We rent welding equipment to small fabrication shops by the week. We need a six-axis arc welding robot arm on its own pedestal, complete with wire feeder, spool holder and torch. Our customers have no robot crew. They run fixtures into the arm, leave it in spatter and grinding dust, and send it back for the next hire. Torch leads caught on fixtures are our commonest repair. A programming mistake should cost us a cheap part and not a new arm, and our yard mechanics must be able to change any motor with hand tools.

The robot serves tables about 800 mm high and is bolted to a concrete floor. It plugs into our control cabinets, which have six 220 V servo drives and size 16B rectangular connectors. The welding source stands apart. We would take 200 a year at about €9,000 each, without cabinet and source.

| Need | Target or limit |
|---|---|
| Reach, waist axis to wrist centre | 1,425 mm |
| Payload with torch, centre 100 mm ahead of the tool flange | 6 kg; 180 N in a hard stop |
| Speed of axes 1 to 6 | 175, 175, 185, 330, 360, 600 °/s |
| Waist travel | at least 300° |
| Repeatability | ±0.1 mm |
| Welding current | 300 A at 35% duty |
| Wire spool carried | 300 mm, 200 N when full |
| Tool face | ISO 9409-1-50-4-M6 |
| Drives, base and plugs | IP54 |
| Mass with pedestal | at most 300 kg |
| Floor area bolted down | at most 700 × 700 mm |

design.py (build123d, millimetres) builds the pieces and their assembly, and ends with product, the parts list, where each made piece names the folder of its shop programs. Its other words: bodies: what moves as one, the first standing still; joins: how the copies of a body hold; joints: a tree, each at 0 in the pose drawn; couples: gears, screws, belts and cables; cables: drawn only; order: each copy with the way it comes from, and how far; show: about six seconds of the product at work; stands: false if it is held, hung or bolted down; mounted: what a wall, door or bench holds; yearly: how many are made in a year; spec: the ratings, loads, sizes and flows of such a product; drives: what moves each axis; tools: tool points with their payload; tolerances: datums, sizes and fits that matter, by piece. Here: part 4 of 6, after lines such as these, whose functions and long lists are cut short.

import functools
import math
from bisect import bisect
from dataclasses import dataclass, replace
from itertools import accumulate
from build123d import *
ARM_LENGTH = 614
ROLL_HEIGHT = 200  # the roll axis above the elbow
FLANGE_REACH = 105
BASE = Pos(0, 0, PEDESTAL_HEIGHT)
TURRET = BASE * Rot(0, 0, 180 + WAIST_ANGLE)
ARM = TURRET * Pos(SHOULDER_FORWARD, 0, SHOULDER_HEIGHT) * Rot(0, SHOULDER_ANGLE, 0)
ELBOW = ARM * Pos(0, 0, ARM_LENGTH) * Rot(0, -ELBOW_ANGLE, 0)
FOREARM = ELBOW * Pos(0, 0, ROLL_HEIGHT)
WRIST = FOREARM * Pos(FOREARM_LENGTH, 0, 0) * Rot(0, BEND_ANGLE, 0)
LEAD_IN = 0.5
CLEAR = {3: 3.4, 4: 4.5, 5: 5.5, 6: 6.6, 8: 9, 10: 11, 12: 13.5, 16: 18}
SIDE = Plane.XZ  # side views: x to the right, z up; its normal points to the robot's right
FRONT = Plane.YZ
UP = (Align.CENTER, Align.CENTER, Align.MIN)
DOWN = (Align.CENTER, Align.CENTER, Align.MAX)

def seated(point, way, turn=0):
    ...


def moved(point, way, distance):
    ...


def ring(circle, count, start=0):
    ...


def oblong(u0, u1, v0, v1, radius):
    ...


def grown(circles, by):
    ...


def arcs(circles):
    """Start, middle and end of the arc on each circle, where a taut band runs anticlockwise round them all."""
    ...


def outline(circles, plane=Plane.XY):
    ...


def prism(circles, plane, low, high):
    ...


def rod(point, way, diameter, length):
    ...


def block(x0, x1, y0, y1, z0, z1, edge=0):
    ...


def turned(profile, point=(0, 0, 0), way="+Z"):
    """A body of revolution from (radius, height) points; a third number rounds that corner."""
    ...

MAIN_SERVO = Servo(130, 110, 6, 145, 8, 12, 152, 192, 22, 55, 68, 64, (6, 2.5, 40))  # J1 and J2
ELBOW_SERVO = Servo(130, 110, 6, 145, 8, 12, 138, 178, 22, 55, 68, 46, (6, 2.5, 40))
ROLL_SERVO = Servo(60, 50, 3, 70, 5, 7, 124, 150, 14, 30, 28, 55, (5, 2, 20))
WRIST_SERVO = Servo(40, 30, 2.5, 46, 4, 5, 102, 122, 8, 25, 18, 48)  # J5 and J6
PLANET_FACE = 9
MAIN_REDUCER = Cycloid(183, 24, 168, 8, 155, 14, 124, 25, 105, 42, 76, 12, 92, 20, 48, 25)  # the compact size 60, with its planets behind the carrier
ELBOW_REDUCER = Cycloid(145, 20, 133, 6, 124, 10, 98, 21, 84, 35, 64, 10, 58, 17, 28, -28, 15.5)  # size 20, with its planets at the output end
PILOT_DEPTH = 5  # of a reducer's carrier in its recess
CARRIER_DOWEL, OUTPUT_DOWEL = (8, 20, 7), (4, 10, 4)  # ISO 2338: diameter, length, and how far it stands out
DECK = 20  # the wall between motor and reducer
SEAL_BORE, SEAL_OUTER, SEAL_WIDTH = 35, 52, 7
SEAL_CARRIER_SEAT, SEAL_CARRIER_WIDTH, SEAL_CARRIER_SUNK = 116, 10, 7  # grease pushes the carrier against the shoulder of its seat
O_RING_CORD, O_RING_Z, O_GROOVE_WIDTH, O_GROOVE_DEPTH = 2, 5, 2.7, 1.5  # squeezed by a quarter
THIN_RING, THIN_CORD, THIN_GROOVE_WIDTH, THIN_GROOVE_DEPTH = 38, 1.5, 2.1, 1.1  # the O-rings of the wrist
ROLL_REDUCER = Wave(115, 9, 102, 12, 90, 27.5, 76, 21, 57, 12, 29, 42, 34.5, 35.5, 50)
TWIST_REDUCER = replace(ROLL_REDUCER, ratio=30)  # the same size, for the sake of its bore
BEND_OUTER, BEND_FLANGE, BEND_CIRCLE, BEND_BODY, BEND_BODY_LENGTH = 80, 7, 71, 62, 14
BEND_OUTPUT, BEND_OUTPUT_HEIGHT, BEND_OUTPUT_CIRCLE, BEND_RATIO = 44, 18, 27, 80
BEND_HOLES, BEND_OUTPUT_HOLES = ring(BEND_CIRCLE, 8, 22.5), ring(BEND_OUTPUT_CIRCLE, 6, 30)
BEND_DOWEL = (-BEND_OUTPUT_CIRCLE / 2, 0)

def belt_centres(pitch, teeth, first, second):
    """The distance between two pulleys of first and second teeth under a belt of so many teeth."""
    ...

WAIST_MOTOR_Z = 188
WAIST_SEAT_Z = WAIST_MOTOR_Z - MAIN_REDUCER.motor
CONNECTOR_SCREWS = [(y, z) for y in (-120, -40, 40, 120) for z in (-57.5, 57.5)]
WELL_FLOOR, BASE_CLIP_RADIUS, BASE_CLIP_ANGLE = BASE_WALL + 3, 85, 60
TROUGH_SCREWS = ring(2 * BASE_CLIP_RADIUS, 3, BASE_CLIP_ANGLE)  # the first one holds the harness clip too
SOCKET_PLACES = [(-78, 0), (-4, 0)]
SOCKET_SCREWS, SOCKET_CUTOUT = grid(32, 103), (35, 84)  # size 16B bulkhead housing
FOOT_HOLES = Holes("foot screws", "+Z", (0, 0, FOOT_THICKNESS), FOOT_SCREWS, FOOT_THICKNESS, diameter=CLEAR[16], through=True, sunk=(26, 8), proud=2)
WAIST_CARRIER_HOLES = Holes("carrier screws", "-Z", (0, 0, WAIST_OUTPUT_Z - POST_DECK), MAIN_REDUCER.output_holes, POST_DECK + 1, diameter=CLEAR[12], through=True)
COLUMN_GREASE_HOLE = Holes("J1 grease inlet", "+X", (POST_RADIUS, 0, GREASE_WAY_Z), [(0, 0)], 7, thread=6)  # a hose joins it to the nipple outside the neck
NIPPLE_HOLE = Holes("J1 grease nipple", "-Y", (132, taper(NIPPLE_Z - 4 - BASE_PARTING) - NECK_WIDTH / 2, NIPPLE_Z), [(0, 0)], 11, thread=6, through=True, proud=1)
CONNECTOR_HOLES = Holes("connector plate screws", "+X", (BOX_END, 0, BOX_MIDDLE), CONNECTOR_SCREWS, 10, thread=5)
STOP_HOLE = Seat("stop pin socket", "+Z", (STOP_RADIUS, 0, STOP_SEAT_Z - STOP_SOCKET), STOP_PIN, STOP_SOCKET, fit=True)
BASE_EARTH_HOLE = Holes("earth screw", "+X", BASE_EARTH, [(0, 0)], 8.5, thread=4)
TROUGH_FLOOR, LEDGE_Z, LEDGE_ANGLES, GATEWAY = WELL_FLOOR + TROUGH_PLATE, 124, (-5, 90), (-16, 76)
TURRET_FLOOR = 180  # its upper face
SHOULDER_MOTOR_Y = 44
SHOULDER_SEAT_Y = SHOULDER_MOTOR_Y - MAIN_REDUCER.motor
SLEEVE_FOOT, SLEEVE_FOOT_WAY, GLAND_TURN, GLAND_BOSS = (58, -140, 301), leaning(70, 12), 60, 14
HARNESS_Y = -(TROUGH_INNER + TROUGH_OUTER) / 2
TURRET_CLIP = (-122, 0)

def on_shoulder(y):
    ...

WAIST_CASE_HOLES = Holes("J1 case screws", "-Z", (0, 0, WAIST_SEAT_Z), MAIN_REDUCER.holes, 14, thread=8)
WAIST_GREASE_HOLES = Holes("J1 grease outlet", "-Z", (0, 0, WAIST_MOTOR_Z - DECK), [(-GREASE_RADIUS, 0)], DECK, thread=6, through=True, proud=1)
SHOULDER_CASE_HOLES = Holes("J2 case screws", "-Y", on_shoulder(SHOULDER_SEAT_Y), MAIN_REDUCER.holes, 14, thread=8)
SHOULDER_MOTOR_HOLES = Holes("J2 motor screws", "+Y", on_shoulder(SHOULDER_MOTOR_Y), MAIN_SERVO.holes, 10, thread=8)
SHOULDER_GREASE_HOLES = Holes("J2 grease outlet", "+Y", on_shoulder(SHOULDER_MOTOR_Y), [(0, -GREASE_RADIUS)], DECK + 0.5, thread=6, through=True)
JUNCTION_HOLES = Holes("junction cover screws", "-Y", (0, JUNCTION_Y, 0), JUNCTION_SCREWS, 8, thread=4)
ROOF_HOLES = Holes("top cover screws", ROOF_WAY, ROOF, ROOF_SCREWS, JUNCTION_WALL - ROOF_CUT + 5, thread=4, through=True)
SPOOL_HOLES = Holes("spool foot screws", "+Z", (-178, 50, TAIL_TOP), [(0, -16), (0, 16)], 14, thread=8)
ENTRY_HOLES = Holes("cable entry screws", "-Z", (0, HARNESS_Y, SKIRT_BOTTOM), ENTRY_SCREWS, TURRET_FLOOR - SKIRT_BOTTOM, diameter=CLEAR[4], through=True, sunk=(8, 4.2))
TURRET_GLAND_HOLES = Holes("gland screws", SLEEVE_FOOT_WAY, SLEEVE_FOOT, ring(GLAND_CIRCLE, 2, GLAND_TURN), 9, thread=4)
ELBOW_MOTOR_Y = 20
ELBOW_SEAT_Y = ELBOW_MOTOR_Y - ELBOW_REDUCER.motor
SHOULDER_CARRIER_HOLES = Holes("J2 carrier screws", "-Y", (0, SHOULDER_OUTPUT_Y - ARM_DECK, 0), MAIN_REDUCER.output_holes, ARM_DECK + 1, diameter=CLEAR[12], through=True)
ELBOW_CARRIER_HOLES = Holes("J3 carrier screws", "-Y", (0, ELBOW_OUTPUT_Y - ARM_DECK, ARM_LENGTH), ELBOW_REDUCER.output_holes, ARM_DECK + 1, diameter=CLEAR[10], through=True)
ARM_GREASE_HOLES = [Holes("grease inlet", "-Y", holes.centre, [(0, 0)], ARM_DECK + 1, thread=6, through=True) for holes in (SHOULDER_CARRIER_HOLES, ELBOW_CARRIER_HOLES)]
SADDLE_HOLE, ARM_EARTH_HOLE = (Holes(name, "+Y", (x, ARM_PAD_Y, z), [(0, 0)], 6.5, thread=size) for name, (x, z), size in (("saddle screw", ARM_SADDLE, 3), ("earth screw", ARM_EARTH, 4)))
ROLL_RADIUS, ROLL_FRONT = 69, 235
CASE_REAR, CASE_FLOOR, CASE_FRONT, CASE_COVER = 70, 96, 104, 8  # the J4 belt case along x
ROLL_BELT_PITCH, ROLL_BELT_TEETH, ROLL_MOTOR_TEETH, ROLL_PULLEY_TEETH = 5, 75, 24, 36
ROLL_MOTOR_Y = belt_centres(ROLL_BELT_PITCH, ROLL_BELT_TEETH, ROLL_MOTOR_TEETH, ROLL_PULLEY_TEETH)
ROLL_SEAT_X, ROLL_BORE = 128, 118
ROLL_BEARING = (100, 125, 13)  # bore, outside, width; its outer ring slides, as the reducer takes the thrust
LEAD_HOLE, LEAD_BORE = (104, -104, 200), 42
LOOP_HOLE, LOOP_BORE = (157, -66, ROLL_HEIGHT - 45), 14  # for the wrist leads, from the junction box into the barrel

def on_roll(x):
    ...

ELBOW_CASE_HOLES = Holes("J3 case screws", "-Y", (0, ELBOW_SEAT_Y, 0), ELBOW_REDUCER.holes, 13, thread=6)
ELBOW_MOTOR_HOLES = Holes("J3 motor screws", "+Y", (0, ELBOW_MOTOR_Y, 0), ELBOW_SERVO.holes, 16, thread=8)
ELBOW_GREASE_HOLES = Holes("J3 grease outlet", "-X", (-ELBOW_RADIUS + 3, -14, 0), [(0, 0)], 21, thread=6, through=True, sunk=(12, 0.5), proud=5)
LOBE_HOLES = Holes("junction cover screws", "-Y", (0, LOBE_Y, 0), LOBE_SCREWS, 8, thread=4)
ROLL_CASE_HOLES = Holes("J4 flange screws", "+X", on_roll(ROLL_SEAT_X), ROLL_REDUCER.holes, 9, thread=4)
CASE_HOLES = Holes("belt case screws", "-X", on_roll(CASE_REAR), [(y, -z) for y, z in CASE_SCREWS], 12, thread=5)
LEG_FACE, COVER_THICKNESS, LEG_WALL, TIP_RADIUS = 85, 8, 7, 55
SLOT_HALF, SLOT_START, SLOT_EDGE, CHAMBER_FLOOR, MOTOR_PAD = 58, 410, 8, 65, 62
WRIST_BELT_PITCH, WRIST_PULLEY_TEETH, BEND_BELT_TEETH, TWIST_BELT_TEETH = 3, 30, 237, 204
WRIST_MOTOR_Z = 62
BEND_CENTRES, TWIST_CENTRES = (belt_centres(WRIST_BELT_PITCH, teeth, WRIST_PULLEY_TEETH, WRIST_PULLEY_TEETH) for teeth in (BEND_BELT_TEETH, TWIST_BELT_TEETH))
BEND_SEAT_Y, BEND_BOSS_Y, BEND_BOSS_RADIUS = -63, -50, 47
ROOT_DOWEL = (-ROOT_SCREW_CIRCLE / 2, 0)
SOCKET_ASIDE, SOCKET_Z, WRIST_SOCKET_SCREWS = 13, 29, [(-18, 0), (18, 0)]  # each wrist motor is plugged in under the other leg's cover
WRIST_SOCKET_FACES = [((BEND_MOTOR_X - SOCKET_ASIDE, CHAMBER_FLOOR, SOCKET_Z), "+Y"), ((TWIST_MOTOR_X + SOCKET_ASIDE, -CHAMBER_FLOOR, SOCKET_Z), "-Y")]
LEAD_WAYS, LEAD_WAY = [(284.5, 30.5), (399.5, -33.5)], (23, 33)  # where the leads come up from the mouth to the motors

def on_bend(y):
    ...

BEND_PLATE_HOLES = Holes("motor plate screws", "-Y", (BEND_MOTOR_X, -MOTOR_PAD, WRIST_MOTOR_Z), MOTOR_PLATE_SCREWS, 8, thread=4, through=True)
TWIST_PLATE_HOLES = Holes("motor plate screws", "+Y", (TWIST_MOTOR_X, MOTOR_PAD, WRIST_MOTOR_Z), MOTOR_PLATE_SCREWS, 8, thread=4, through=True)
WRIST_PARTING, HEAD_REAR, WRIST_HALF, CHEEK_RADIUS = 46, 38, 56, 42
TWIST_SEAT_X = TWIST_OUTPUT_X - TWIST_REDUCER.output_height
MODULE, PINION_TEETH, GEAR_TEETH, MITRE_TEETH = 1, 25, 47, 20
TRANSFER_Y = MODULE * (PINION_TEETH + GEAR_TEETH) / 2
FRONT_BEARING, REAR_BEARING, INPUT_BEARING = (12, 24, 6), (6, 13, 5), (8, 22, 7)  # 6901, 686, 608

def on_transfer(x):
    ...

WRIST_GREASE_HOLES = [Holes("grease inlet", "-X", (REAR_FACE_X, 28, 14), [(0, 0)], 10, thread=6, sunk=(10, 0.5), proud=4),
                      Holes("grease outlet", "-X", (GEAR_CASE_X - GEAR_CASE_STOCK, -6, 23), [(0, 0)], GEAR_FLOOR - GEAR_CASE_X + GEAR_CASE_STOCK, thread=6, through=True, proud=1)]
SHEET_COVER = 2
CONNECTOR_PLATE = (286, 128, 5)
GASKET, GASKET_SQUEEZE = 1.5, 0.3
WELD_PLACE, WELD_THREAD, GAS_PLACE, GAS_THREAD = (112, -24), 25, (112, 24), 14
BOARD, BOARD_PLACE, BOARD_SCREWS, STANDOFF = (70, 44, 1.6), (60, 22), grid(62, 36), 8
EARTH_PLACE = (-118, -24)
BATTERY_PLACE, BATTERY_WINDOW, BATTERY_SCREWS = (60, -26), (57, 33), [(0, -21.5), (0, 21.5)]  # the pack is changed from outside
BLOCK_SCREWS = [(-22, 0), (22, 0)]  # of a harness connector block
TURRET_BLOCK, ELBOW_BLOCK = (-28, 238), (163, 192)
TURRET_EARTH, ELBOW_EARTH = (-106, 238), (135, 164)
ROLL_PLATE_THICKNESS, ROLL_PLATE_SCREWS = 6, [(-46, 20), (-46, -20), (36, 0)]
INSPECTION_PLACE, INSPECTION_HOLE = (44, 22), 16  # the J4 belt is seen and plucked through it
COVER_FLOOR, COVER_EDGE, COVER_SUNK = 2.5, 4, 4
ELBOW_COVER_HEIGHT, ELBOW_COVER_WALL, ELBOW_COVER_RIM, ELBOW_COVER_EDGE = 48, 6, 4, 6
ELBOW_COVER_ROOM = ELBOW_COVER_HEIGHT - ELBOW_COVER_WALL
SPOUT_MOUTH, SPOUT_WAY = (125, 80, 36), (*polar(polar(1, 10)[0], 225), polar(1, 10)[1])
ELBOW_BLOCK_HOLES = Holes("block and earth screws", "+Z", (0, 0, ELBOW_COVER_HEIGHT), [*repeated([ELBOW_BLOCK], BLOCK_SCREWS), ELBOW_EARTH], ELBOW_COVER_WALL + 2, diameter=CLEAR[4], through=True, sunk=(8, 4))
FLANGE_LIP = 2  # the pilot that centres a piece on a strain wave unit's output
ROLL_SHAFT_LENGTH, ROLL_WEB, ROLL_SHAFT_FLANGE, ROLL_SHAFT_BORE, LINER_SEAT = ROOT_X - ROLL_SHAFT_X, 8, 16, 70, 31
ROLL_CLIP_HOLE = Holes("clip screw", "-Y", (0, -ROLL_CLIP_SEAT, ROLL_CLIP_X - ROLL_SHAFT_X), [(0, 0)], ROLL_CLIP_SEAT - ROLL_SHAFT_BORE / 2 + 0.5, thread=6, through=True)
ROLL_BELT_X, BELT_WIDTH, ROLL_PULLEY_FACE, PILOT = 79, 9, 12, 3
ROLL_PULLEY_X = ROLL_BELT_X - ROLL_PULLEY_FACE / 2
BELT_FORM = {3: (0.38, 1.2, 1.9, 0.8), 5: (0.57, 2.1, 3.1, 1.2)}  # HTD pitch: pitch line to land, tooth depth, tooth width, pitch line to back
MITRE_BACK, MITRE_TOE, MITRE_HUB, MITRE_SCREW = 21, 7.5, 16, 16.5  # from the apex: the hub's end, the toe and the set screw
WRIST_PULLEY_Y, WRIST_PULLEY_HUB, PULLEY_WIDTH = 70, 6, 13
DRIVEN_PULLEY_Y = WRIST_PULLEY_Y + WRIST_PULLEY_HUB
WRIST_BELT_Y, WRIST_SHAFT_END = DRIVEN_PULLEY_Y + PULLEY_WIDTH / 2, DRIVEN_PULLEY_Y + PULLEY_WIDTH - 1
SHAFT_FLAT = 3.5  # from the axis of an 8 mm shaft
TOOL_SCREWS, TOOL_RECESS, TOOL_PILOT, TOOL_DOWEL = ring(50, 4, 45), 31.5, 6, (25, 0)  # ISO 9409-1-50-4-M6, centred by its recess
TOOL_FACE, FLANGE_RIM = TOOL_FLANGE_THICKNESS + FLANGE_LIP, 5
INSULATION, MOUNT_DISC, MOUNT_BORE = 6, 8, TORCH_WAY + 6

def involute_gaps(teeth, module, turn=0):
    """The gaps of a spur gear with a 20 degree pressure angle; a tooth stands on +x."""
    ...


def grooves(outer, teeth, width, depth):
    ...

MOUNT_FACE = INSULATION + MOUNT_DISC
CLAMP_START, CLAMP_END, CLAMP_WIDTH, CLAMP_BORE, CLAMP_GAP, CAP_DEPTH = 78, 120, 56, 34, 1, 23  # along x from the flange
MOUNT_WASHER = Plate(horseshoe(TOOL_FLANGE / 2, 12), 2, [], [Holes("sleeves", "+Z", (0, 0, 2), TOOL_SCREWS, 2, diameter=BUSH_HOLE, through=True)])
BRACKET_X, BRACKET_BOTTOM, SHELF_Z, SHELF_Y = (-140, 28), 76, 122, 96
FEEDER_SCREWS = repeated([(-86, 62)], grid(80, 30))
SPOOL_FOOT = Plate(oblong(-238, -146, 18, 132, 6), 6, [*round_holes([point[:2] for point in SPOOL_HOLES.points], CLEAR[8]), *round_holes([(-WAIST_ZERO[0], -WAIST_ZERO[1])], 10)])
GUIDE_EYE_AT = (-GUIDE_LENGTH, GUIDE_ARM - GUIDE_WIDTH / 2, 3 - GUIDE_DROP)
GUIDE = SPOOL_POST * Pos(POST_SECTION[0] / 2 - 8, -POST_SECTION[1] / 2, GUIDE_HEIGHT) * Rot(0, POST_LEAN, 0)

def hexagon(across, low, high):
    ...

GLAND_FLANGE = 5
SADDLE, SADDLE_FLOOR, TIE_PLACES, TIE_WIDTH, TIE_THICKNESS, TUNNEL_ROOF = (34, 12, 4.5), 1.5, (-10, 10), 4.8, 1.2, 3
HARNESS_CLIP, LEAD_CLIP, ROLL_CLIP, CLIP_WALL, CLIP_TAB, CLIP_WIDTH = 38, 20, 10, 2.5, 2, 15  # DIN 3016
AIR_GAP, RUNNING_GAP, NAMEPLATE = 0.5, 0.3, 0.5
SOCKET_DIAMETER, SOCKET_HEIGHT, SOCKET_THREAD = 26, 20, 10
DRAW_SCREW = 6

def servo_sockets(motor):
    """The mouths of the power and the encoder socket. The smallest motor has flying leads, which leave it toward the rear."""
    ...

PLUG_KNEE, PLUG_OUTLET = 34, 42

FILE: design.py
def make_servo_plug():
    """An angled plug with a coupling ring; its cable leaves along +x."""
    with BuildPart() as plug:
        add(turned([(SOCKET_DIAMETER / 2, 0), (SOCKET_DIAMETER / 2, -SOCKET_THREAD), (16.5, -SOCKET_THREAD), (16.5, 8), (12, 10), (12, PLUG_KNEE), (0, PLUG_KNEE), (0, 0)]))
        add(block(-14, 14, -13, 13, PLUG_KNEE - 14, PLUG_KNEE + 14, edge=7))
        add(turned([(0, 0), (11, 0), (11, 22), (14, 23), (14, 32), (9, 34), (9, PLUG_OUTLET), (0, PLUG_OUTLET)], (0, 0, PLUG_KNEE), "+X"))
    return plug.part


WRIST_SOCKET, WRIST_PLUG, WRIST_PLUG_PLACES, SOCKET_EAR = (28, 12, 10), (10, 8, 8), [(7, 6), (-7, 6)], 2.5  # power and encoder


def make_wrist_socket():
    """The harness enters its +x end, and the motor's two plugs go into its +y side."""
    with BuildPart() as socket:
        extrude(outline([(u, v, 4) for u, v in WRIST_SOCKET_SCREWS]), SOCKET_EAR)
        Box(*WRIST_SOCKET, align=UP)
        with Locations(*WRIST_SOCKET_SCREWS):
            Hole(CLEAR[3] / 2)
    return socket.part


def make_wrist_plug():
    with BuildPart() as plug:
        with Locations((0, 0, 1)):
            Box(*WRIST_PLUG, align=(Align.CENTER, Align.MIN, Align.MIN))
        fillet(plug.edges().filter_by(Axis.Y), 1.5)
    return plug.part


# ---------------------------------------------------------------- Bought: reducers
CARRIER_BORE = 22


def make_o_ring(bore, cord=O_RING_CORD):
    return Solid.make_torus((bore + cord) / 2, cord / 2)


def keyway(motor, length):
    width, height, _ = motor.key
    return block(0, motor.shaft / 2 + height + 0.3, -width / 2, width / 2, 0, length)


@functools.cache
def make_cycloid_case(unit):
    bore, boss = unit.carrier / 2 + RUNNING_GAP, unit.spigot / 2
    groove = [(boss - depth, O_RING_Z + side * O_GROOVE_WIDTH / 2) for depth, side in ((0, 1), (O_GROOVE_DEPTH, 1), (O_GROOVE_DEPTH, -1), (0, -1))]
    with BuildPart() as case:
        add(turned([(bore, unit.spigot_height), (boss - 1, unit.spigot_height), (boss, unit.spigot_height - 1), *groove, (boss, 0), (unit.outer / 2, 0), (unit.outer / 2, -unit.flange),
                    (boss - 2, -unit.flange), (boss - 2, PILOT_DEPTH + 2 - unit.output), (bore, PILOT_DEPTH + 2 - unit.output)]))
        with Locations(*unit.holes):
            Hole(CLEAR[unit.screw] / 2)
    return case.part


@functools.cache
def make_cycloid_carrier(unit):
    """With its crank shafts, cycloid discs and main bearings. The planet gears are drawn to their pitch circles, like the pinion."""
    nose, step = min(unit.rear, unit.motor - MAIN_SERVO.shaft_length - 3), PILOT_DEPTH + 2 - unit.output
    cranks = ring(unit.pinion + unit.planet + 2 * RUNNING_GAP, 3)
    with BuildPart() as carrier:
        add(turned([(0, -unit.output), (unit.hub / 2 - 1, -unit.output), (unit.hub / 2, 1 - unit.output), (unit.hub / 2, step), (unit.carrier / 2, step), (unit.carrier / 2, unit.rear), (0, unit.rear)]))
        Hole(CARRIER_BORE / 2)
        if unit.paired:
            add([rod((0, 0, nose), "+Z", SEAL_BORE + 2, unit.rear), *[rod((u, v, unit.planets - 1), "+Z", unit.planet + 2, PLANET_FACE + 1) for u, v in cranks]], mode=Mode.SUBTRACT)
        add([rod((u, v, unit.planets), "+Z", unit.planet, PLANET_FACE) for u, v in cranks])
        add([rod((u, v, -unit.output), "+Z", unit.output_screw, 2 * unit.output_screw) for u, v in unit.output_holes], mode=Mode.SUBTRACT)
        add(rod((*unit.dowel, -unit.output), "+Z", CARRIER_DOWEL[0], CARRIER_DOWEL[1] - CARRIER_DOWEL[2]), mode=Mode.SUBTRACT)
    return carrier.part


def make_input_gear(unit):
    """On the motor's flange face as z = 0, with the motor's shaft pointing to +z."""
    end, pinion = MAIN_SERVO.shaft_length, unit.pinion / 2
    with BuildPart() as gear:
        add(turned([(MAIN_SERVO.shaft / 2, SEAL_CARRIER_SUNK), (SEAL_BORE / 2, SEAL_CARRIER_SUNK), (SEAL_BORE / 2, end), (SEAL_BORE / 2 - 2, end + 2), (pinion, end + 2), (pinion, unit.gear_end),
                    (CLEAR[DRAW_SCREW] / 2, unit.gear_end), (CLEAR[DRAW_SCREW] / 2, end), (MAIN_SERVO.shaft / 2, end)]))
        add(keyway(MAIN_SERVO, end - 1), mode=Mode.SUBTRACT)
    return gear.part


WAVE_THREAD = 7  # depth of the tapped holes in a strain wave unit


@functools.cache
def make_wave_housing(unit):
    shaft, top = unit.bore / 2 + 2.5 + RUNNING_GAP, unit.output_height - 3
    with BuildPart() as housing:
        add(turned([(shaft, -unit.depth), (unit.body / 2 - 0.8, -unit.depth), (unit.body / 2, 0.8 - unit.depth), (unit.body / 2, 0), (unit.outer / 2, 0), (unit.outer / 2, unit.flange),
                    (unit.body / 2, unit.flange), (unit.body / 2, top), (unit.output / 2 + RUNNING_GAP, top), (unit.output / 2 + RUNNING_GAP, 2), (shaft, 2)]))
        with Locations(*unit.holes):
            Hole(CLEAR[4] / 2)
    return housing.part


@functools.cache
def make_wave_output(unit):
    with BuildPart() as output:
        with Locations((0, 0, 2 + RUNNING_GAP)):
            Cylinder(unit.output / 2, unit.output_height - 2 - RUNNING_GAP, align=UP)
        chamfer(output.edges().filter_by(GeomType.CIRCLE), LEAD_IN)
        Hole(unit.bore / 2 + 2.5 + RUNNING_GAP)
        with Locations(*[(u, v, unit.output_height) for u, v in unit.output_holes]):
            Hole(2, WAVE_THREAD + 2)
        with Locations((*unit.dowel, unit.output_height)):
            Hole(OUTPUT_DOWEL[0] / 2, OUTPUT_DOWEL[1] - OUTPUT_DOWEL[2])
    return output.part


@functools.cache
def make_wave_input(unit):
    with BuildPart() as shaft:
        add(turned([(unit.bore / 2, -unit.input_depth), (unit.input / 2, -unit.input_depth), (unit.input / 2, -unit.depth - RUNNING_GAP), (unit.bore / 2 + 2.5, -unit.depth - RUNNING_GAP),
                    (unit.bore / 2 + 2.5, unit.output_height - 1), (unit.bore / 2, unit.output_height - 1)]))
        add([rod((u, v, -unit.input_depth), "+Z", 3, WAVE_THREAD - 1.4) for u, v in unit.input_holes], mode=Mode.SUBTRACT)
    return shaft.part


BEND_SHAFT_END = WRIST_SHAFT_END + BEND_SEAT_Y  # below the seat


def make_bend_housing():
    """The flange's upper face seats on z = 0; the output looks up."""
    shaft = INPUT_BEARING[0] / 2 + RUNNING_GAP
    with BuildPart() as housing:
        add(turned([(shaft, 1 - BEND_FLANGE), (20, 1 - BEND_FLANGE), (20, -BEND_FLANGE), (BEND_OUTER / 2, -BEND_FLANGE), (BEND_OUTER / 2, 0), (BEND_BODY / 2, 0), (BEND_BODY / 2, BEND_BODY_LENGTH - 0.8),
                    (BEND_BODY / 2 - 0.8, BEND_BODY_LENGTH), (BEND_OUTPUT / 2 + RUNNING_GAP, BEND_BODY_LENGTH), (BEND_OUTPUT / 2 + RUNNING_GAP, 4), (16.3, 4), (16.3, -2), (shaft, -2)]))
        with Locations(*BEND_HOLES):
            Hole(CLEAR[4] / 2)
    return housing.part


def make_bend_output():
    with BuildPart() as output:
        with Locations((0, 0, 4 + RUNNING_GAP)):
            Cylinder(BEND_OUTPUT / 2, BEND_OUTPUT_HEIGHT - 4 - RUNNING_GAP, align=UP)
        chamfer(output.edges().filter_by(GeomType.CIRCLE), LEAD_IN)
        with Locations(*[(u, v, BEND_OUTPUT_HEIGHT) for u, v in BEND_OUTPUT_HOLES]):
            Hole(2.5, WAVE_THREAD + 2)
        with Locations((*BEND_DOWEL, BEND_OUTPUT_HEIGHT)):
            Hole(OUTPUT_DOWEL[0] / 2, OUTPUT_DOWEL[1] - OUTPUT_DOWEL[2])
    return output.part


def make_bend_input():
    with BuildPart() as shaft:
        add(turned([(0, 4), (16, 4), (16, RUNNING_GAP - 2), (4, RUNNING_GAP - 2), (4, -BEND_SHAFT_END), (0, -BEND_SHAFT_END)]))
        add(block(SHAFT_FLAT, 5, -5, 5, -BEND_SHAFT_END, -BEND_FLANGE), mode=Mode.SUBTRACT)
    return shaft.part


# ---------------------------------------------------------------- Bought: belts, pulleys and mitre gears
ROLL_MOTOR_PULLEY = (ROLL_BELT_PITCH, ROLL_MOTOR_TEETH, ROLL_SERVO, 28, 8)  # pitch, teeth, the motor whose shaft it fits, hub diameter, hub length
WRIST_PULLEY = (WRIST_BELT_PITCH, WRIST_PULLEY_TEETH, WRIST_SERVO, 20, WRIST_PULLEY_HUB)
DRIVEN_PULLEY = (*WRIST_PULLEY[:3], 0, 0)  # without hub and outer flange, so that the belt slides on
PULLEY_FLANGE, PULLEY_COLLAR, SET_SCREW, PORT_PLUG = 1.2, 0.5, (3, 4), (6, 6)


def pulley_radius(pitch, teeth):
    return pitch * teeth / math.tau - BELT_FORM[pitch][0]


def set_screw_height(hub_length):
    return hub_length / 2 + PULLEY_COLLAR if hub_length else PULLEY_WIDTH / 2


def make_pulley(pitch, teeth, motor, hub, hub_length):
    """Its inner end lies on z = 0, with a collar for a bearing's inner ring; the set screw points along x."""
    _, depth, width, _ = BELT_FORM[pitch]
    radius, start, end = pulley_radius(pitch, teeth), max(hub_length, PULLEY_COLLAR), hub_length + PULLEY_WIDTH
    with BuildPart() as pulley:
        with BuildSketch(Plane.XY.offset(start)):
            Circle(radius)
            add(grooves(2 * radius, teeth, width + 0.1, depth + 0.1), mode=Mode.SUBTRACT)
        extrude(amount=end - start)
        add([rod((0, 0, z), "+Z", 2 * radius + 4, PULLEY_FLANGE) for z in (start, end - PULLEY_FLANGE)[: 1 + bool(hub)]])
        Cylinder(motor.shaft / 2 + 1.2, PULLEY_COLLAR, align=UP)
        if hub:
            add(rod((0, 0, PULLEY_COLLAR), "+Z", hub, hub_length - PULLEY_COLLAR))
        Hole(motor.shaft / 2)
        add(rod((0, 0, set_screw_height(hub_length)), "+X", SET_SCREW[0], radius + 1), mode=Mode.SUBTRACT)
        if motor.key:
            add(keyway(motor, end), mode=Mode.SUBTRACT)
    return pulley.part


def make_set_screw(size, length):  # ISO 4026
    with BuildPart() as screw:
        Cylinder(size / 2, length, align=DOWN)
        add(hexagon(size / 2, -0.4 * length, 0), mode=Mode.SUBTRACT)
    return screw.part


def make_belt(pitch, teeth, first, second):
    """Round a pulley of first teeth at the origin and one of second teeth on +x; the teeth are drawn along the free runs."""
    land, depth, width, back = BELT_FORM[pitch]
    circles = [(0, 0, pitch * first / math.tau), (belt_centres(pitch, teeth, first, second), 0, pitch * second / math.tau)]
    bends = arcs(grown(circles, -land))
    with BuildPart() as belt:
        with BuildSketch(Plane.XY.offset(-BELT_WIDTH / 2)):
            add(outline(grown(circles, back)))
            add(outline(grown(circles, -land)), mode=Mode.SUBTRACT)
            for start, end in ((bends[0][2], bends[1][0]), (bends[1][2], bends[0][0])):
                run = Vector(end) - Vector(start)
                along = run.normalized()
                inward = Vector(-along.Y, along.X)
                tooth = [(-width / 2, -land), (width / 2, -land), (width / 4, depth), (-width / 4, depth)]
                add([Face(Wire.make_polygon([Vector(start) + along * (k * pitch + u) + inward * v for u, v in tooth])) for k in range(4, int(run.length / pitch) - 3)])
        extrude(amount=BELT_WIDTH)
    return belt.part


def make_mitre_gear():
    """The apex of its cone lies at the origin and its hub points to +z; a tooth and the set screw stand on +x."""
    pitch = MODULE * MITRE_TEETH / 2
    slant, toe = math.sqrt(0.5), 0.72
    tip, root = (pitch + slant * MODULE, pitch - slant * MODULE), (pitch - 2 * slant * MODULE, pitch + 2 * slant * MODULE)
    bore = INPUT_BEARING[0] / 2
    back_cone = Plane((0, 0, 2 * pitch), (slant, 0, -slant), (slant, 0, slant))
    spur_teeth = MITRE_TEETH / slant
    section_ = back_cone * involute_gaps(spur_teeth, MODULE, -180 / spur_teeth)[0]
    gap = Solid.make_loft([scale(section_, f, about=(0, 0, 0)).faces()[0].outer_wire() for f in (toe - 0.1, 1.1)], ruled=True)
    with BuildPart() as gear:
        add(turned([(bore, toe * root[1]), (toe * root[0], toe * root[1]), (toe * tip[0], toe * tip[1]), tip, root, (MITRE_HUB / 2, root[1]), (MITRE_HUB / 2, MITRE_BACK - 0.5), (bore + 1.2, MITRE_BACK - 0.5), (bore + 1.2, MITRE_BACK), (bore, MITRE_BACK)]))
        add([gap.rotate(Axis.Z, 360 * (k + 0.5) / MITRE_TEETH) for k in range(MITRE_TEETH)], mode=Mode.SUBTRACT)
        add(rod((0, 0, MITRE_SCREW), "+X", SET_SCREW[0], MITRE_HUB), mode=Mode.SUBTRACT)
    return gear.part


# ---------------------------------------------------------------- Bought: connectors and battery
SOCKET_FLANGE, SOCKET_BODY, HOOD_HEIGHT, HOOD_GLAND = 5, 29, 64, 36


def make_trunk_socket():
    """A bulkhead housing with its insert and two latches."""
    with BuildPart() as socket:
        with BuildSketch():
            RectangleRounded(43, 113, 3)
            with Locations(*SOCKET_SCREWS):
                Circle(CLEAR[4] / 2, mode=Mode.SUBTRACT)
        extrude(amount=SOCKET_FLANGE)
        add(prism(oblong(-21.5, 21.5, -46.5, 46.5, 4), Plane.XY, 0, SOCKET_BODY))
        add(prism(oblong(-16, 16, -40, 40, 2), Plane.XY, -14, 0))
        for x in (-24, 21.5):
            add([prism([(y, 14, 7), (y, 38, 5)], FRONT, x, x + 2.5) for y in (-32, 32)])
            add(rod((x + 1.25 + math.copysign(2.5, x), -32, 24), "+Y", 6, 64))
    return socket.part


def make_trunk_plug():
    """A hood with a gland on top."""
    with BuildPart() as hood:
        with BuildSketch(FRONT.offset(-21.4)):
            Polygon((-46.5, 0), (46.5, 0), (46.5, 16), (36, HOOD_HEIGHT), (-36, HOOD_HEIGHT), (-46.5, 16), align=None)
        extrude(amount=42.8)
        fillet(hood.edges().filter_by(lambda edge: edge.center().Z > 1), 3)
        add([block(-22.4, 22.4, y - 1.5, y + 1.5, 28, 52, edge=1) for y in (-12, 0, 12)])  # grip ribs
        add([hexagon(36, HOOD_HEIGHT, HOOD_HEIGHT + 8), hexagon(36, HOOD_HEIGHT + 14, HOOD_HEIGHT + 28)])
        add(turned([(0, HOOD_HEIGHT), (16, HOOD_HEIGHT), (16, HOOD_HEIGHT + 28), (17.5, HOOD_HEIGHT + 28), (17.5, HOOD_HEIGHT + HOOD_GLAND, 5), (0, HOOD_HEIGHT + HOOD_GLAND)]))
    return hood.part


WELD_FLANGE, WELD_BODY, WELD_PIN, WELD_NOSE, WELD_GRIP, WELD_TAIL = 8, 20, (13, 14), 4, 52, 30
GAS_HEXAGON, GAS_BODY, GAS_TAIL = 5, 14, 18


def welding_nose(z):
    """On the plug's pin; half a turn draws it under the socket's ramp."""
    return rod((0, 0, z - WELD_PIN[1] + WELD_NOSE), "+X", WELD_NOSE, WELD_PIN[0] / 2 + WELD_NOSE / 2)


def make_welding_socket():
    """An insulated panel socket; the lead's lug is bolted to its tail, under a boot."""
    with BuildPart() as socket:
        add(turned([(0, -WELD_TAIL), (10, -WELD_TAIL), (10, -WELD_BODY), (WELD_THREAD / 2, -WELD_BODY), (WELD_THREAD / 2, 0), (18, 0), (18, WELD_FLANGE, 2),
                    (WELD_PIN[0] / 2, WELD_FLANGE), (WELD_PIN[0] / 2, WELD_FLANGE - WELD_PIN[1]), (0, WELD_FLANGE - WELD_PIN[1])]))
        add(welding_nose(WELD_FLANGE), mode=Mode.SUBTRACT)  # its slot and ramp are left out
    return socket.part


def make_welding_plug():
    with BuildPart() as plug:
        add(turned([(0, -WELD_PIN[1]), (WELD_PIN[0] / 2, -WELD_PIN[1]), (WELD_PIN[0] / 2, 0), (13, 0), (13, 30, 6), (8, WELD_GRIP), (0, WELD_GRIP)]))
        add(welding_nose(0))
    return plug.part


def make_gas_coupling():
    """A bulkhead union with a push-in end on each side."""
    with BuildPart() as union:
        add(turned([(0, -GAS_TAIL), (6, -GAS_TAIL), (6, -GAS_BODY), (GAS_THREAD / 2, -GAS_BODY), (GAS_THREAD / 2, GAS_TAIL, 1), (0, GAS_TAIL)]))
        add(hexagon(19, 0, GAS_HEXAGON))
        Hole(3)
    return union.part


def make_ring_terminal():
    with BuildPart() as terminal:
        extrude(outline([(0, 0, 4.5), (12, 0, 2.5)]), 1)
        Hole(CLEAR[4] / 2)
        add(rod((8, 0, 2.6), "+X", 5, 10))
    return terminal.part


def make_grommet(hole, bore, length):
    """A rubber sleeve with a collar, a little thicker than its hole; without a bore, a plug."""
    return turned([(bore / 2, -length), (hole / 2 + 0.2, -length), (hole / 2 + 0.2, 0), (hole / 2 + 3, 0), (hole / 2 + 3, 3, 1.5), (bore / 2, 3)])


def make_lead_seal():
    """Slit foam, squeezed by a third and stuffed in round the leads; it keeps spatter from the motors and the belts."""
    with BuildPart() as seal:
        with BuildSketch():
            RectangleRounded(LEAD_WAY[0] + 0.4, LEAD_WAY[1] + 0.4, 6.2)
            SlotOverall(9, 4, rotation=90, mode=Mode.SUBTRACT)
        extrude(amount=10)
    return seal.part


BLOCK, BLOCK_PITCH = (68, 36, 24), 22


def make_connector_block():
    """A carrier with a row of keyed harness sockets."""
    with BuildPart() as carrier:
        Box(BLOCK[0], BLOCK[1], 8, align=UP)
        with GridLocations(BLOCK_PITCH, 1, 3, 1):
            Box(BLOCK_PITCH - 2, BLOCK[1] - 6, BLOCK[2], align=UP)
        add([rod((u, v, 0), "+Z", 4, 7.5) for u, v in BLOCK_SCREWS], mode=Mode.SUBTRACT)
    return carrier.part


BATTERY_FLANGE, BATTERY_DEPTH, BATTERY_PLUG = 3, 17, (10, 6, 8)  # the plug's lead is long enough to take the pack right out first


def make_battery():
    """The flange's sealing face lies on z = 0, and the two cells reach through the plate."""
    with BuildPart() as pack:
        with BuildSketch():
            RectangleRounded(64, 50, 4)
            with Locations(*BATTERY_SCREWS):
                Circle(CLEAR[3] / 2, mode=Mode.SUBTRACT)
        extrude(amount=-BATTERY_FLANGE)
        with BuildSketch():
            RectangleRounded(BATTERY_WINDOW[0] - 2, BATTERY_WINDOW[1] - 2, 2)
        extrude(amount=BATTERY_DEPTH)
    return pack.part


def make_battery_plug():
    with BuildPart() as plug:
        with Locations((0, 0, BATTERY_DEPTH)):
            Box(*BATTERY_PLUG, align=UP)
        fillet(plug.edges().filter_by(Axis.Z), 1)
    return plug.part


# ---------------------------------------------------------------- Bought: wire feeder and torch
WIRE_Z, FEEDER_OUTLET, FEEDER_INLET = ROLL_HEIGHT, -12, -186  # the wire runs on the roll axis
FEEDER_MOTOR, FEEDER_MOTOR_DIAMETER, FEEDER_TOP = (-126, 66), 74, 298
FEEDER_KNOB = (-34, 14, WIRE_Z + 42)
TORCH_CABLE, CABLE_PIN = 20, (16, 14)  # 70 mm2 round the gas and wire tube; its end fittings are no thicker, so that it is drawn through both liners as a unit
WELD_STUD, GAS_BARB = (-48, -8, 156), (-80, -8, 146)
FEED_ROLLS = [(x, z) for x in (-58, -102) for z in (WIRE_Z - 16, WIRE_Z + 16)]


def make_wire_feeder():
    """Foot, roll plate, gearbox and upright motor. Welding current and gas enter on its right, and leave with the wire through the torch cable."""
    radius = FEEDER_MOTOR_DIAMETER / 2
    with BuildPart() as frame:
        add(block(-140, -32, 18, 86, SHELF_Z, SHELF_Z + 12, edge=2))
        add(block(-146, -30, 8, 24, SHELF_Z + 4, 232, edge=4))
        add(block(-160, -88, 20, 88, SHELF_Z + 8, 204, edge=8))
        add(turned([(0, 200), (radius, 200), (radius, FEEDER_TOP - 5), (radius + 1, FEEDER_TOP - 5), (radius + 1, FEEDER_TOP, 2), (0, FEEDER_TOP)], (*FEEDER_MOTOR, 0)))
        add(block(-150, -128, -12, 11, WIRE_Z - 14, WIRE_Z + 14, edge=2))
        add(block(-38, -24, -14, 14, WIRE_Z - 14, WIRE_Z + 14, edge=2))
        add(block(-124, -26, -12, 22, WIRE_Z + 33, WIRE_Z + 42, edge=2))  # pressure arm
        add(block(-126, -114, -8, 11, WIRE_Z + 20, WIRE_Z + 38))
        add([rod((x, 12, z), "-Y", 30, 18) for x, z in FEED_ROLLS])
        add([rod((x, 12, z), "-Y", 12, 24) for x, z in FEED_ROLLS])
        add([rod(WELD_STUD, "+Y", 22, 18), rod(GAS_BARB, "+Y", 10, 18)])
        ribs = [(radius - 0.5 * k, 22 + 4 * k + along) for k in range(4) for radius, along in ((7.5, 0), (7.5, 2), (6.5, 2), (6.5, 4))]  # of the conduit's strain relief
        add(turned([(0, 0), (7, 0), (7, 12), (9, 12), (9, 22), *ribs, (5, -146 - FEEDER_INLET), (0, -146 - FEEDER_INLET)], on_roll(-146), "-X"))
        add(rod(on_roll(-30), "+X", TORCH_CABLE + 4, FEEDER_OUTLET + 30))
        add([rod(on_roll(FEEDER_OUTLET), "-X", *CABLE_PIN), rod(FEEDER_KNOB, "-Z", 6, 8.5), *[rod((x, y, SHELF_Z), "+Z", 6, 10) for x, y in FEEDER_SCREWS]], mode=Mode.SUBTRACT)
    return frame.part


def make_feeder_knob():
    return turned([(0, -7), (3, -7), (3, 0), (5, 0), (5, 6), (9, 8), (10, 32, 3), (0, 32)])


SPOOL_STUD = 38


def make_spool_hub():
    """Drawn in one with its spindle and the ring nut that keeps the spool on; its collar lies on z = 0."""
    return turned([(0, -SPOOL_STUD), (5, -SPOOL_STUD), (5, 0), (17, 0), (17, 5), (36, 5), (36, 13), (25, 13), (25, 118), (32, 118), (32, 132, 3), (0, 132)])


SWIVEL_START, TORCH_START, SWIVEL_JOURNAL = 24, 44, 12
NUT_START, NECK_START, NECK_STRAIGHT, NECK_BEND, NECK_ANGLE = 216, 246, 22, 70, 30  # along x from the flange
NECK_DIAMETER, NECK_TAIL, NOZZLE_LENGTH = 16, 18, 78
NECK_TIP = Pos(NECK_START + NECK_STRAIGHT, 0, -NECK_BEND) * Rot(0, NECK_ANGLE, 0) * Pos(NECK_TAIL, 0, NECK_BEND)
SENSOR_LEAD = (168, 0, -23)


def make_torch_swivel():
    """It holds the cable's pin and turns endlessly in the torch, passing current, gas, wire and the sensor's pair: J4 and J6 don't twist the cable."""
    pin, floor, end = CABLE_PIN[0] / 2, SWIVEL_START + CABLE_PIN[1], TORCH_START + SWIVEL_JOURNAL
    return turned([(0, floor), (pin, floor), (pin, SWIVEL_START), (11, SWIVEL_START), (11, TORCH_START - 0.1), (SWIVEL_JOURNAL / 2 - 0.03, TORCH_START - 0.1), (SWIVEL_JOURNAL / 2 - 0.03, end), (0, end)], way="+X")


def make_torch_body():
    """Fluted rear nut, clamped shank, collar and shock sensor."""
    with BuildPart() as torch:
        add(turned([(0, TORCH_START), (14, TORCH_START), (15, TORCH_START + 1), (15, 58), (CLAMP_BORE / 2, 58), (CLAMP_BORE / 2, CLAMP_END + 1), (20, CLAMP_END + 1), (20, CLAMP_END + 4), (CLAMP_BORE / 2, CLAMP_END + 4),
                    (CLAMP_BORE / 2, CLAMP_END + 6), (23, CLAMP_END + 8, 2), (23, 180), (20, 184), (19, 206, 3), (13, NUT_START), (0, NUT_START)], way="+X"))
        add([rod((TORCH_START, 0, 0), "+X", SWIVEL_JOURNAL, SWIVEL_JOURNAL + 0.1), *[rod((TORCH_START, y, z), "+X", 4, 12) for y, z in ring(32, 12, 15)]], mode=Mode.SUBTRACT)
        add(block(146, 178, -12, 12, 15, 31, edge=4))
        add(prism([(172, 25, 4), (204, 34, 4)], SIDE, -5, 5))
        add(prism([(204, 34, 4.5), (212, 14, 4)], SIDE, -4.5, 4.5) - block(NUT_START, 240, -9, 9, 0, 16))
    return torch.part


def make_torch_nut():
    with BuildPart() as nut:
        add(turned([(0, NUT_START), (11, NUT_START), (11, NECK_START - 2), (9, NECK_START), (0, NECK_START)], way="+X"))
        add(hexagon(26, NUT_START + 6, NECK_START - 6).moved(seated((0, 0, 0), "+X")))
    return nut.part


def make_torch_neck():
    with BuildPart() as neck:
        with BuildLine(Plane.XZ):
            straight = Line((NECK_START, 0), (NECK_START + NECK_STRAIGHT, 0))
            bend = JernArc(straight @ 1, (1, 0), NECK_BEND, -NECK_ANGLE)
            PolarLine((NECK_TIP.position.X, NECK_TIP.position.Z), NECK_TAIL, 180 - NECK_ANGLE)
        with BuildSketch(FRONT.offset(NECK_START)):
            Circle(NECK_DIAMETER / 2)
        sweep()
    return neck.part


def make_torch_tip():
    """Tip holder and contact tip, from the end of the neck."""
    return turned([(0, 0), (9, 0), (9, 16), (6.5, 16), (6.5, 50), (3, 52), (3, NOZZLE_LENGTH + 14), (0.6, NOZZLE_LENGTH + 16), (0, NOZZLE_LENGTH + 16)], way="+X")


def make_torch_nozzle():
    end = NOZZLE_LENGTH + 16
    return turned([(6.5, 16), (10, 16), (10, 44), (9.5, 45), (9.5, end - 20), (8, end), (6.5, end), (8, end - 20), (8, 36), (6.5, 36)], way="+X")


# ---------------------------------------------------------------- Where the units sit
def lifted(place, z, turn=0):
    return place * Pos(0, 0, z) * Rot(0, 0, turn)


def upturned(place, z):
    return place * Pos(0, 0, z) * Rot(180, 0, 0)


def pattern(place, offsets, z=0):
    return [place * Pos(u, v, z) for u, v in offsets]


def from_below(place, offsets, z):
    return [upturned(spot, z) for spot in pattern(place, offsets)]


def on(link, holes, rise=0):
    return [link * seat for seat in holes.seats(rise)]


WAIST_SEAT, SHOULDER_SEAT = Pos(0, 0, WAIST_SEAT_Z), seated((0, SHOULDER_SEAT_Y, 0), "+Y")
ELBOW_SEAT = seated((0, ELBOW_SEAT_Y, 0), "+Y")
WAIST_CASE, SHOULDER_CASE, ELBOW_CASE = TURRET * WAIST_SEAT, TURRET * Pos(on_shoulder(0)) * SHOULDER_SEAT, ELBOW * ELBOW_SEAT
WAIST_MOTOR = TURRET * seated((0, 0, WAIST_MOTOR_Z), "-Z", 180)
SHOULDER_MOTOR = TURRET * seated(on_shoulder(SHOULDER_MOTOR_Y), "-Y", 180)
ELBOW_MOTOR = ELBOW * seated((0, ELBOW_MOTOR_Y, 0), "-Y", -90)
MAIN_MOTORS = [WAIST_MOTOR, SHOULDER_MOTOR]
BIG_MOTORS = [*MAIN_MOTORS, ELBOW_MOTOR]
PLUGS = [motor * seated(mouth, "+X", turn) for motor, size, turns in ((WAIST_MOTOR, MAIN_SERVO, (40, 40)), (SHOULDER_MOTOR, MAIN_SERVO, (0, 0)), (ELBOW_MOTOR, ELBOW_SERVO, (0, 0)))
         for mouth, turn in zip(servo_sockets(size), turns)]

CASE_LID_AT = ELBOW * seated(on_roll(CASE_REAR - CASE_COVER), "+X")
ROLL_PLATE_AT = CASE_LID_AT * Pos(ROLL_MOTOR_Y, 0, -ROLL_PLATE_THICKNESS)
ROLL_MOTOR = lifted(ROLL_PLATE_AT, 0, -90)
ROLL_UNIT = ELBOW * seated(on_roll(ROLL_SEAT_X), "+X")
ROLL_SHAFT_AT = lifted(ROLL_UNIT, ROLL_REDUCER.output_height - FLANGE_LIP)
ROLL_CLIP_AT = lifted(on(ROLL_SHAFT_AT, ROLL_CLIP_HOLE)[0], 0, 90)
ROLL_PULLEY_AT = lifted(ROLL_UNIT, ROLL_PULLEY_X - ROLL_SEAT_X)
ROLL_MOTOR_PULLEY_AT = lifted(ROLL_MOTOR, ROLL_BELT_X - PULLEY_WIDTH / 2 - ROLL_MOTOR_PULLEY[4] - (CASE_REAR - CASE_COVER - ROLL_PLATE_THICKNESS))
ROLL_BEARING_AT = lifted(ROLL_UNIT, ROLL_FRONT - ROLL_BEARING[2] - ROLL_SEAT_X)

BEND_MOTOR, TWIST_MOTOR = FOREARM * seated(BEND_PLATE_HOLES.centre, "-Y", 180), FOREARM * seated(TWIST_PLATE_HOLES.centre, "+Y")
WRIST_MOTORS = [BEND_MOTOR, TWIST_MOTOR]
WRIST_SOCKETS = [FOREARM * seated(centre, way, turn) for (centre, way), turn in zip(WRIST_SOCKET_FACES, (180, 0))]
WRIST_PLUGS = [spot for socket in WRIST_SOCKETS for spot in pattern(socket, WRIST_PLUG_PLACES)]
BEND_UNIT, BEND_OUTPUT_AT = FOREARM * seated(on_bend(BEND_SEAT_Y), "+Y"), WRIST * seated((0, BEND_SEAT_Y, 0), "+Y")
LEFT_AXIS = WRIST * seated((0, 0, 0), "+Y")
INPUT_AXIS = lifted(LEFT_AXIS, 0, 180 / MITRE_TEETH)
TRANSFER_AXIS = WRIST * seated(on_transfer(0), "+X")
WRIST_PULLEYS = [lifted(motor, WRIST_PULLEY_Y - MOTOR_PAD) for motor in WRIST_MOTORS]
DRIVEN_PULLEYS = [upturned(BEND_UNIT, -DRIVEN_PULLEY_Y - BEND_SEAT_Y), lifted(INPUT_AXIS, DRIVEN_PULLEY_Y)]
MITRES = [lifted(INPUT_AXIS, TRANSFER_Y), TRANSFER_AXIS]
BEND_BELT, TWIST_BELT = (FOREARM * seated(on_bend(y), "-Y", 180 - math.degrees(math.asin(WRIST_MOTOR_Z / centres))) for y, centres in ((-WRIST_BELT_Y, BEND_CENTRES), (WRIST_BELT_Y, TWIST_CENTRES)))
TWIST_UNIT = WRIST * seated((TWIST_SEAT_X, 0, 0), "+X")
TWIST_INPUT = lifted(TWIST_UNIT, 0, 180 / GEAR_TEETH)
FLANGE_AT = lifted(TWIST_UNIT, TWIST_REDUCER.output_height - FLANGE_LIP)
TORCH = WRIST * Pos(FLANGE_REACH, 0, 0)
BUSHES = pattern(lifted(FLANGE_AT, TOOL_FACE), TOOL_SCREWS, INSULATION)
MOUNT_WASHER_AT = lifted(FLANGE_AT, TOOL_FACE + MOUNT_FACE)
MOUNT_PLATE_AT = lifted(MOUNT_WASHER_AT, MOUNT_WASHER.thickness)
THIN_RINGS = [lifted(LEFT_AXIS, WRIST_HALF - THIN_GROOVE_WIDTH / 2), lifted(FLANGE_AT, FLANGE_LIP + THIN_GROOVE_DEPTH / 2)]

GASKET_AT = lifted(BASE * seated(CONNECTOR_HOLES.centre, "+X"), -GASKET_SQUEEZE / 2)
PANEL = lifted(GASKET_AT, GASKET - GASKET_SQUEEZE / 2)
SOCKETS = pattern(PANEL, SOCKET_PLACES, CONNECTOR_PLATE[2])
BOARD_AT = upturned(PANEL * Pos(*BOARD_PLACE), -STANDOFF)
BATTERY_AT, EARTH_AT = upturned(PANEL * Pos(*BATTERY_PLACE), CONNECTOR_PLATE[2]), upturned(PANEL * Pos(*EARTH_PLACE), 0) * Rot(0, 0, -90)
WELD_AT, GAS_AT = pattern(PANEL, [WELD_PLACE, GAS_PLACE], CONNECTOR_PLATE[2])
TROUGH_AT, SHELLS_AT = lifted(BASE, WELL_FLOOR), lifted(BASE, TROUGH_FLOOR, sum(GATEWAY) / 2)
STOP_AT, ENTRY_AT = BASE * Pos(STOP_HOLE.floor), TURRET * Pos(0, HARNESS_Y, TURRET_FLOOR)
SADDLE_AT = lifted(on(ARM, SADDLE_HOLE)[0], 0, 90)
CASTING_EARTHS = [lifted(on(BASE, BASE_EARTH_HOLE)[0], 0, 90), lifted(on(ARM, ARM_EARTH_HOLE)[0], 0, -90)]
TURRET_COVER_AT, ELBOW_COVER_AT = TURRET * seated(JUNCTION_HOLES.centre, "-Y"), ELBOW * seated(LOBE_HOLES.centre, "-Y")

GLANDS = [TURRET * seated(SLEEVE_FOOT, SLEEVE_FOOT_WAY, GLAND_TURN), ELBOW_COVER_AT * seated(SPOUT_MOUTH, SPOUT_WAY)]
BLOCKS = [upturned(TURRET_COVER_AT * Pos(*TURRET_BLOCK), 0), upturned(ELBOW_COVER_AT * Pos(*ELBOW_BLOCK), ELBOW_COVER_ROOM)]
COVER_EARTHS = [upturned(TURRET_COVER_AT * Pos(*TURRET_EARTH), 0), upturned(ELBOW_COVER_AT * Pos(*ELBOW_EARTH), ELBOW_COVER_ROOM)]
COVER_WALLS = [SHEET_COVER, ELBOW_COVER_WALL - ELBOW_BLOCK_HOLES.sunk[1]]  # under the heads of the screws
CLIPS = [BASE * Rot(0, 0, BASE_CLIP_ANGLE) * Pos(BASE_CLIP_RADIUS, 0, TROUGH_FLOOR), TURRET * Pos(*TURRET_CLIP, TURRET_FLOOR)]
CARRIERS = [BASE * WAIST_SEAT, ARM * SHOULDER_SEAT, ARM * Pos(0, 0, ARM_LENGTH) * ELBOW_SEAT]
CYCLOIDS = list(zip(CARRIERS, (MAIN_REDUCER, MAIN_REDUCER, ELBOW_REDUCER)))
DRAW_SEALS = [lifted(motor, unit.gear_end) for motor, (_, unit) in zip(BIG_MOTORS, CYCLOIDS)]
FACE_RINGS = [lifted(carrier, -unit.output - O_GROOVE_DEPTH / 2) for carrier, unit in CYCLOIDS]
CARRIER_DOWELS = [carrier * Pos(*unit.dowel, -unit.output - CARRIER_DOWEL[2]) for carrier, unit in CYCLOIDS]
OUTPUT_DOWELS = [place * Pos(*spot, face + OUTPUT_DOWEL[2] - OUTPUT_DOWEL[1]) for place, spot, face in (
    (ROLL_UNIT, ROLL_REDUCER.dowel, ROLL_REDUCER.output_height), (BEND_OUTPUT_AT, BEND_DOWEL, BEND_OUTPUT_HEIGHT), (TWIST_UNIT, TWIST_REDUCER.dowel, TWIST_REDUCER.output_height), (ROLL_SHAFT_AT, ROOT_DOWEL, ROLL_SHAFT_LENGTH))]
PORT_PLUGS = [seat for holes in WRIST_GREASE_HOLES for seat in on(WRIST, holes)]
GREASE_PLUGS = [upturned(on(TURRET, WAIST_GREASE_HOLES)[0], -DECK), *on(TURRET, SHOULDER_GREASE_HOLES), *on(ELBOW, ELBOW_GREASE_HOLES)]
NIPPLES = [*on(BASE, NIPPLE_HOLE), *[on(ARM, holes)[0] for holes in ARM_GREASE_HOLES]]
HOSE_FITTINGS = [*on(BASE, COLUMN_GREASE_HOLE), upturned(NIPPLES[0], -NIPPLE_HOLE.depth)]
GROMMETS = [ELBOW * seated(moved(LEAD_HOLE, "+X", 2), "-X"), TURRET * GUIDE * seated(GUIDE_EYE_AT, "-X"), upturned(CASE_LID_AT * Pos(*INSPECTION_PLACE), 0), ELBOW * seated(LOOP_HOLE, "-Y")]
COVER_SEAT = COVER_THICKNESS - COVER_SUNK

# Every screw and set screw goes in with a medium threadlocker, which also seals those that reach a grease room; an earth screw goes in dry, on bare metal.
SCREWS = {  # ISO 4762, class 12.9: thread, length, the body that carries them, and where their heads bear
    "Foot screw": (16, 30, "base", on(BASE, FOOT_HOLES)),
    "Connector plate screw": (5, 12, "base", pattern(PANEL, CONNECTOR_SCREWS, CONNECTOR_PLATE[2])),
    "Socket screw": (4, 10, "base", [spot for socket in SOCKETS for spot in pattern(socket, SOCKET_SCREWS, SOCKET_FLANGE)]),
    "Earth screw": (4, 6, "base", [lifted(EARTH_AT, 1)]),
    "Base earth screw": (4, 8, "base", [lifted(CASTING_EARTHS[0], 1)]),
    "Trough screw": (6, 10, "base", pattern(BASE, TROUGH_SCREWS[1:], TROUGH_FLOOR)),
    "Harness clip screw": (6, 12, "base", [lifted(CLIPS[0], CLIP_TAB)]),
    "Board screw": (3, 6, "base", pattern(BOARD_AT, BOARD_SCREWS, BOARD[2])),
    "Battery screw": (3, 8, "base", from_below(BATTERY_AT, BATTERY_SCREWS, -BATTERY_FLANGE)),
    "J1 carrier screw": (12, 35, "base", on(BASE, WAIST_CARRIER_HOLES)),
    "J1 case screw": (8, 35, "turret", on(TURRET, WAIST_CASE_HOLES, MAIN_REDUCER.flange)),
    "J1 motor screw": (8, 30, "turret", from_below(WAIST_MOTOR, MAIN_SERVO.holes, -MAIN_SERVO.flange)),
    "J2 case screw": (8, 35, "turret", on(TURRET, SHOULDER_CASE_HOLES, MAIN_REDUCER.flange)),
    "J2 motor screw": (8, 20, "turret", on(TURRET, SHOULDER_MOTOR_HOLES, MAIN_SERVO.flange)),
    "Turret side cover screw": (4, 8, "turret", on(TURRET, JUNCTION_HOLES, SHEET_COVER)),
    "Turret top cover screw": (4, 8, "turret", on(TURRET, ROOF_HOLES, SHEET_COVER)),
    "Turret block screw": (4, 8, "turret", from_below(BLOCKS[0], BLOCK_SCREWS, -SHEET_COVER)),
    "Turret earth screw": (4, 8, "turret", [upturned(COVER_EARTHS[0], -COVER_WALLS[0])]),
    "Lead clip screw": (6, 8, "turret", [lifted(CLIPS[1], CLIP_TAB)]),
    "Cable entry screw": (4, 12, "turret", on(TURRET, ENTRY_HOLES)),
    "Turret gland screw": (4, 12, "turret", on(TURRET, TURRET_GLAND_HOLES, GLAND_FLANGE)),
    "Spool foot screw with thread lock": (8, 16, "turret", on(TURRET, SPOOL_HOLES, SPOOL_FOOT.thickness)),
    "J2 carrier screw": (12, 35, "lower arm", on(ARM, SHOULDER_CARRIER_HOLES)),
    "J3 carrier screw": (10, 30, "lower arm", on(ARM, ELBOW_CARRIER_HOLES)),
    "Saddle screw": (3, 6, "lower arm", on(ARM, SADDLE_HOLE, SADDLE_FLOOR)),
    "Arm earth screw": (4, 6, "lower arm", [lifted(CASTING_EARTHS[1], 1)]),
    "J3 case screw": (6, 30, "elbow", on(ELBOW, ELBOW_CASE_HOLES, ELBOW_REDUCER.flange)),
    "J3 motor screw": (8, 25, "elbow", on(ELBOW, ELBOW_MOTOR_HOLES, ELBOW_SERVO.flange)),
    "J4 flange screw": (4, 16, "elbow", on(ELBOW, ROLL_CASE_HOLES, ROLL_REDUCER.flange)),
    "Belt case screw": (5, 16, "elbow", on(ELBOW, CASE_HOLES, CASE_COVER)),
    "J4 motor screw": (5, 12, "elbow", from_below(ROLL_MOTOR, ROLL_SERVO.holes, -ROLL_SERVO.flange)),
    "J4 plate screw with thread lock": (5, 12, "elbow", from_below(ROLL_PLATE_AT, ROLL_PLATE_SCREWS, 0)),
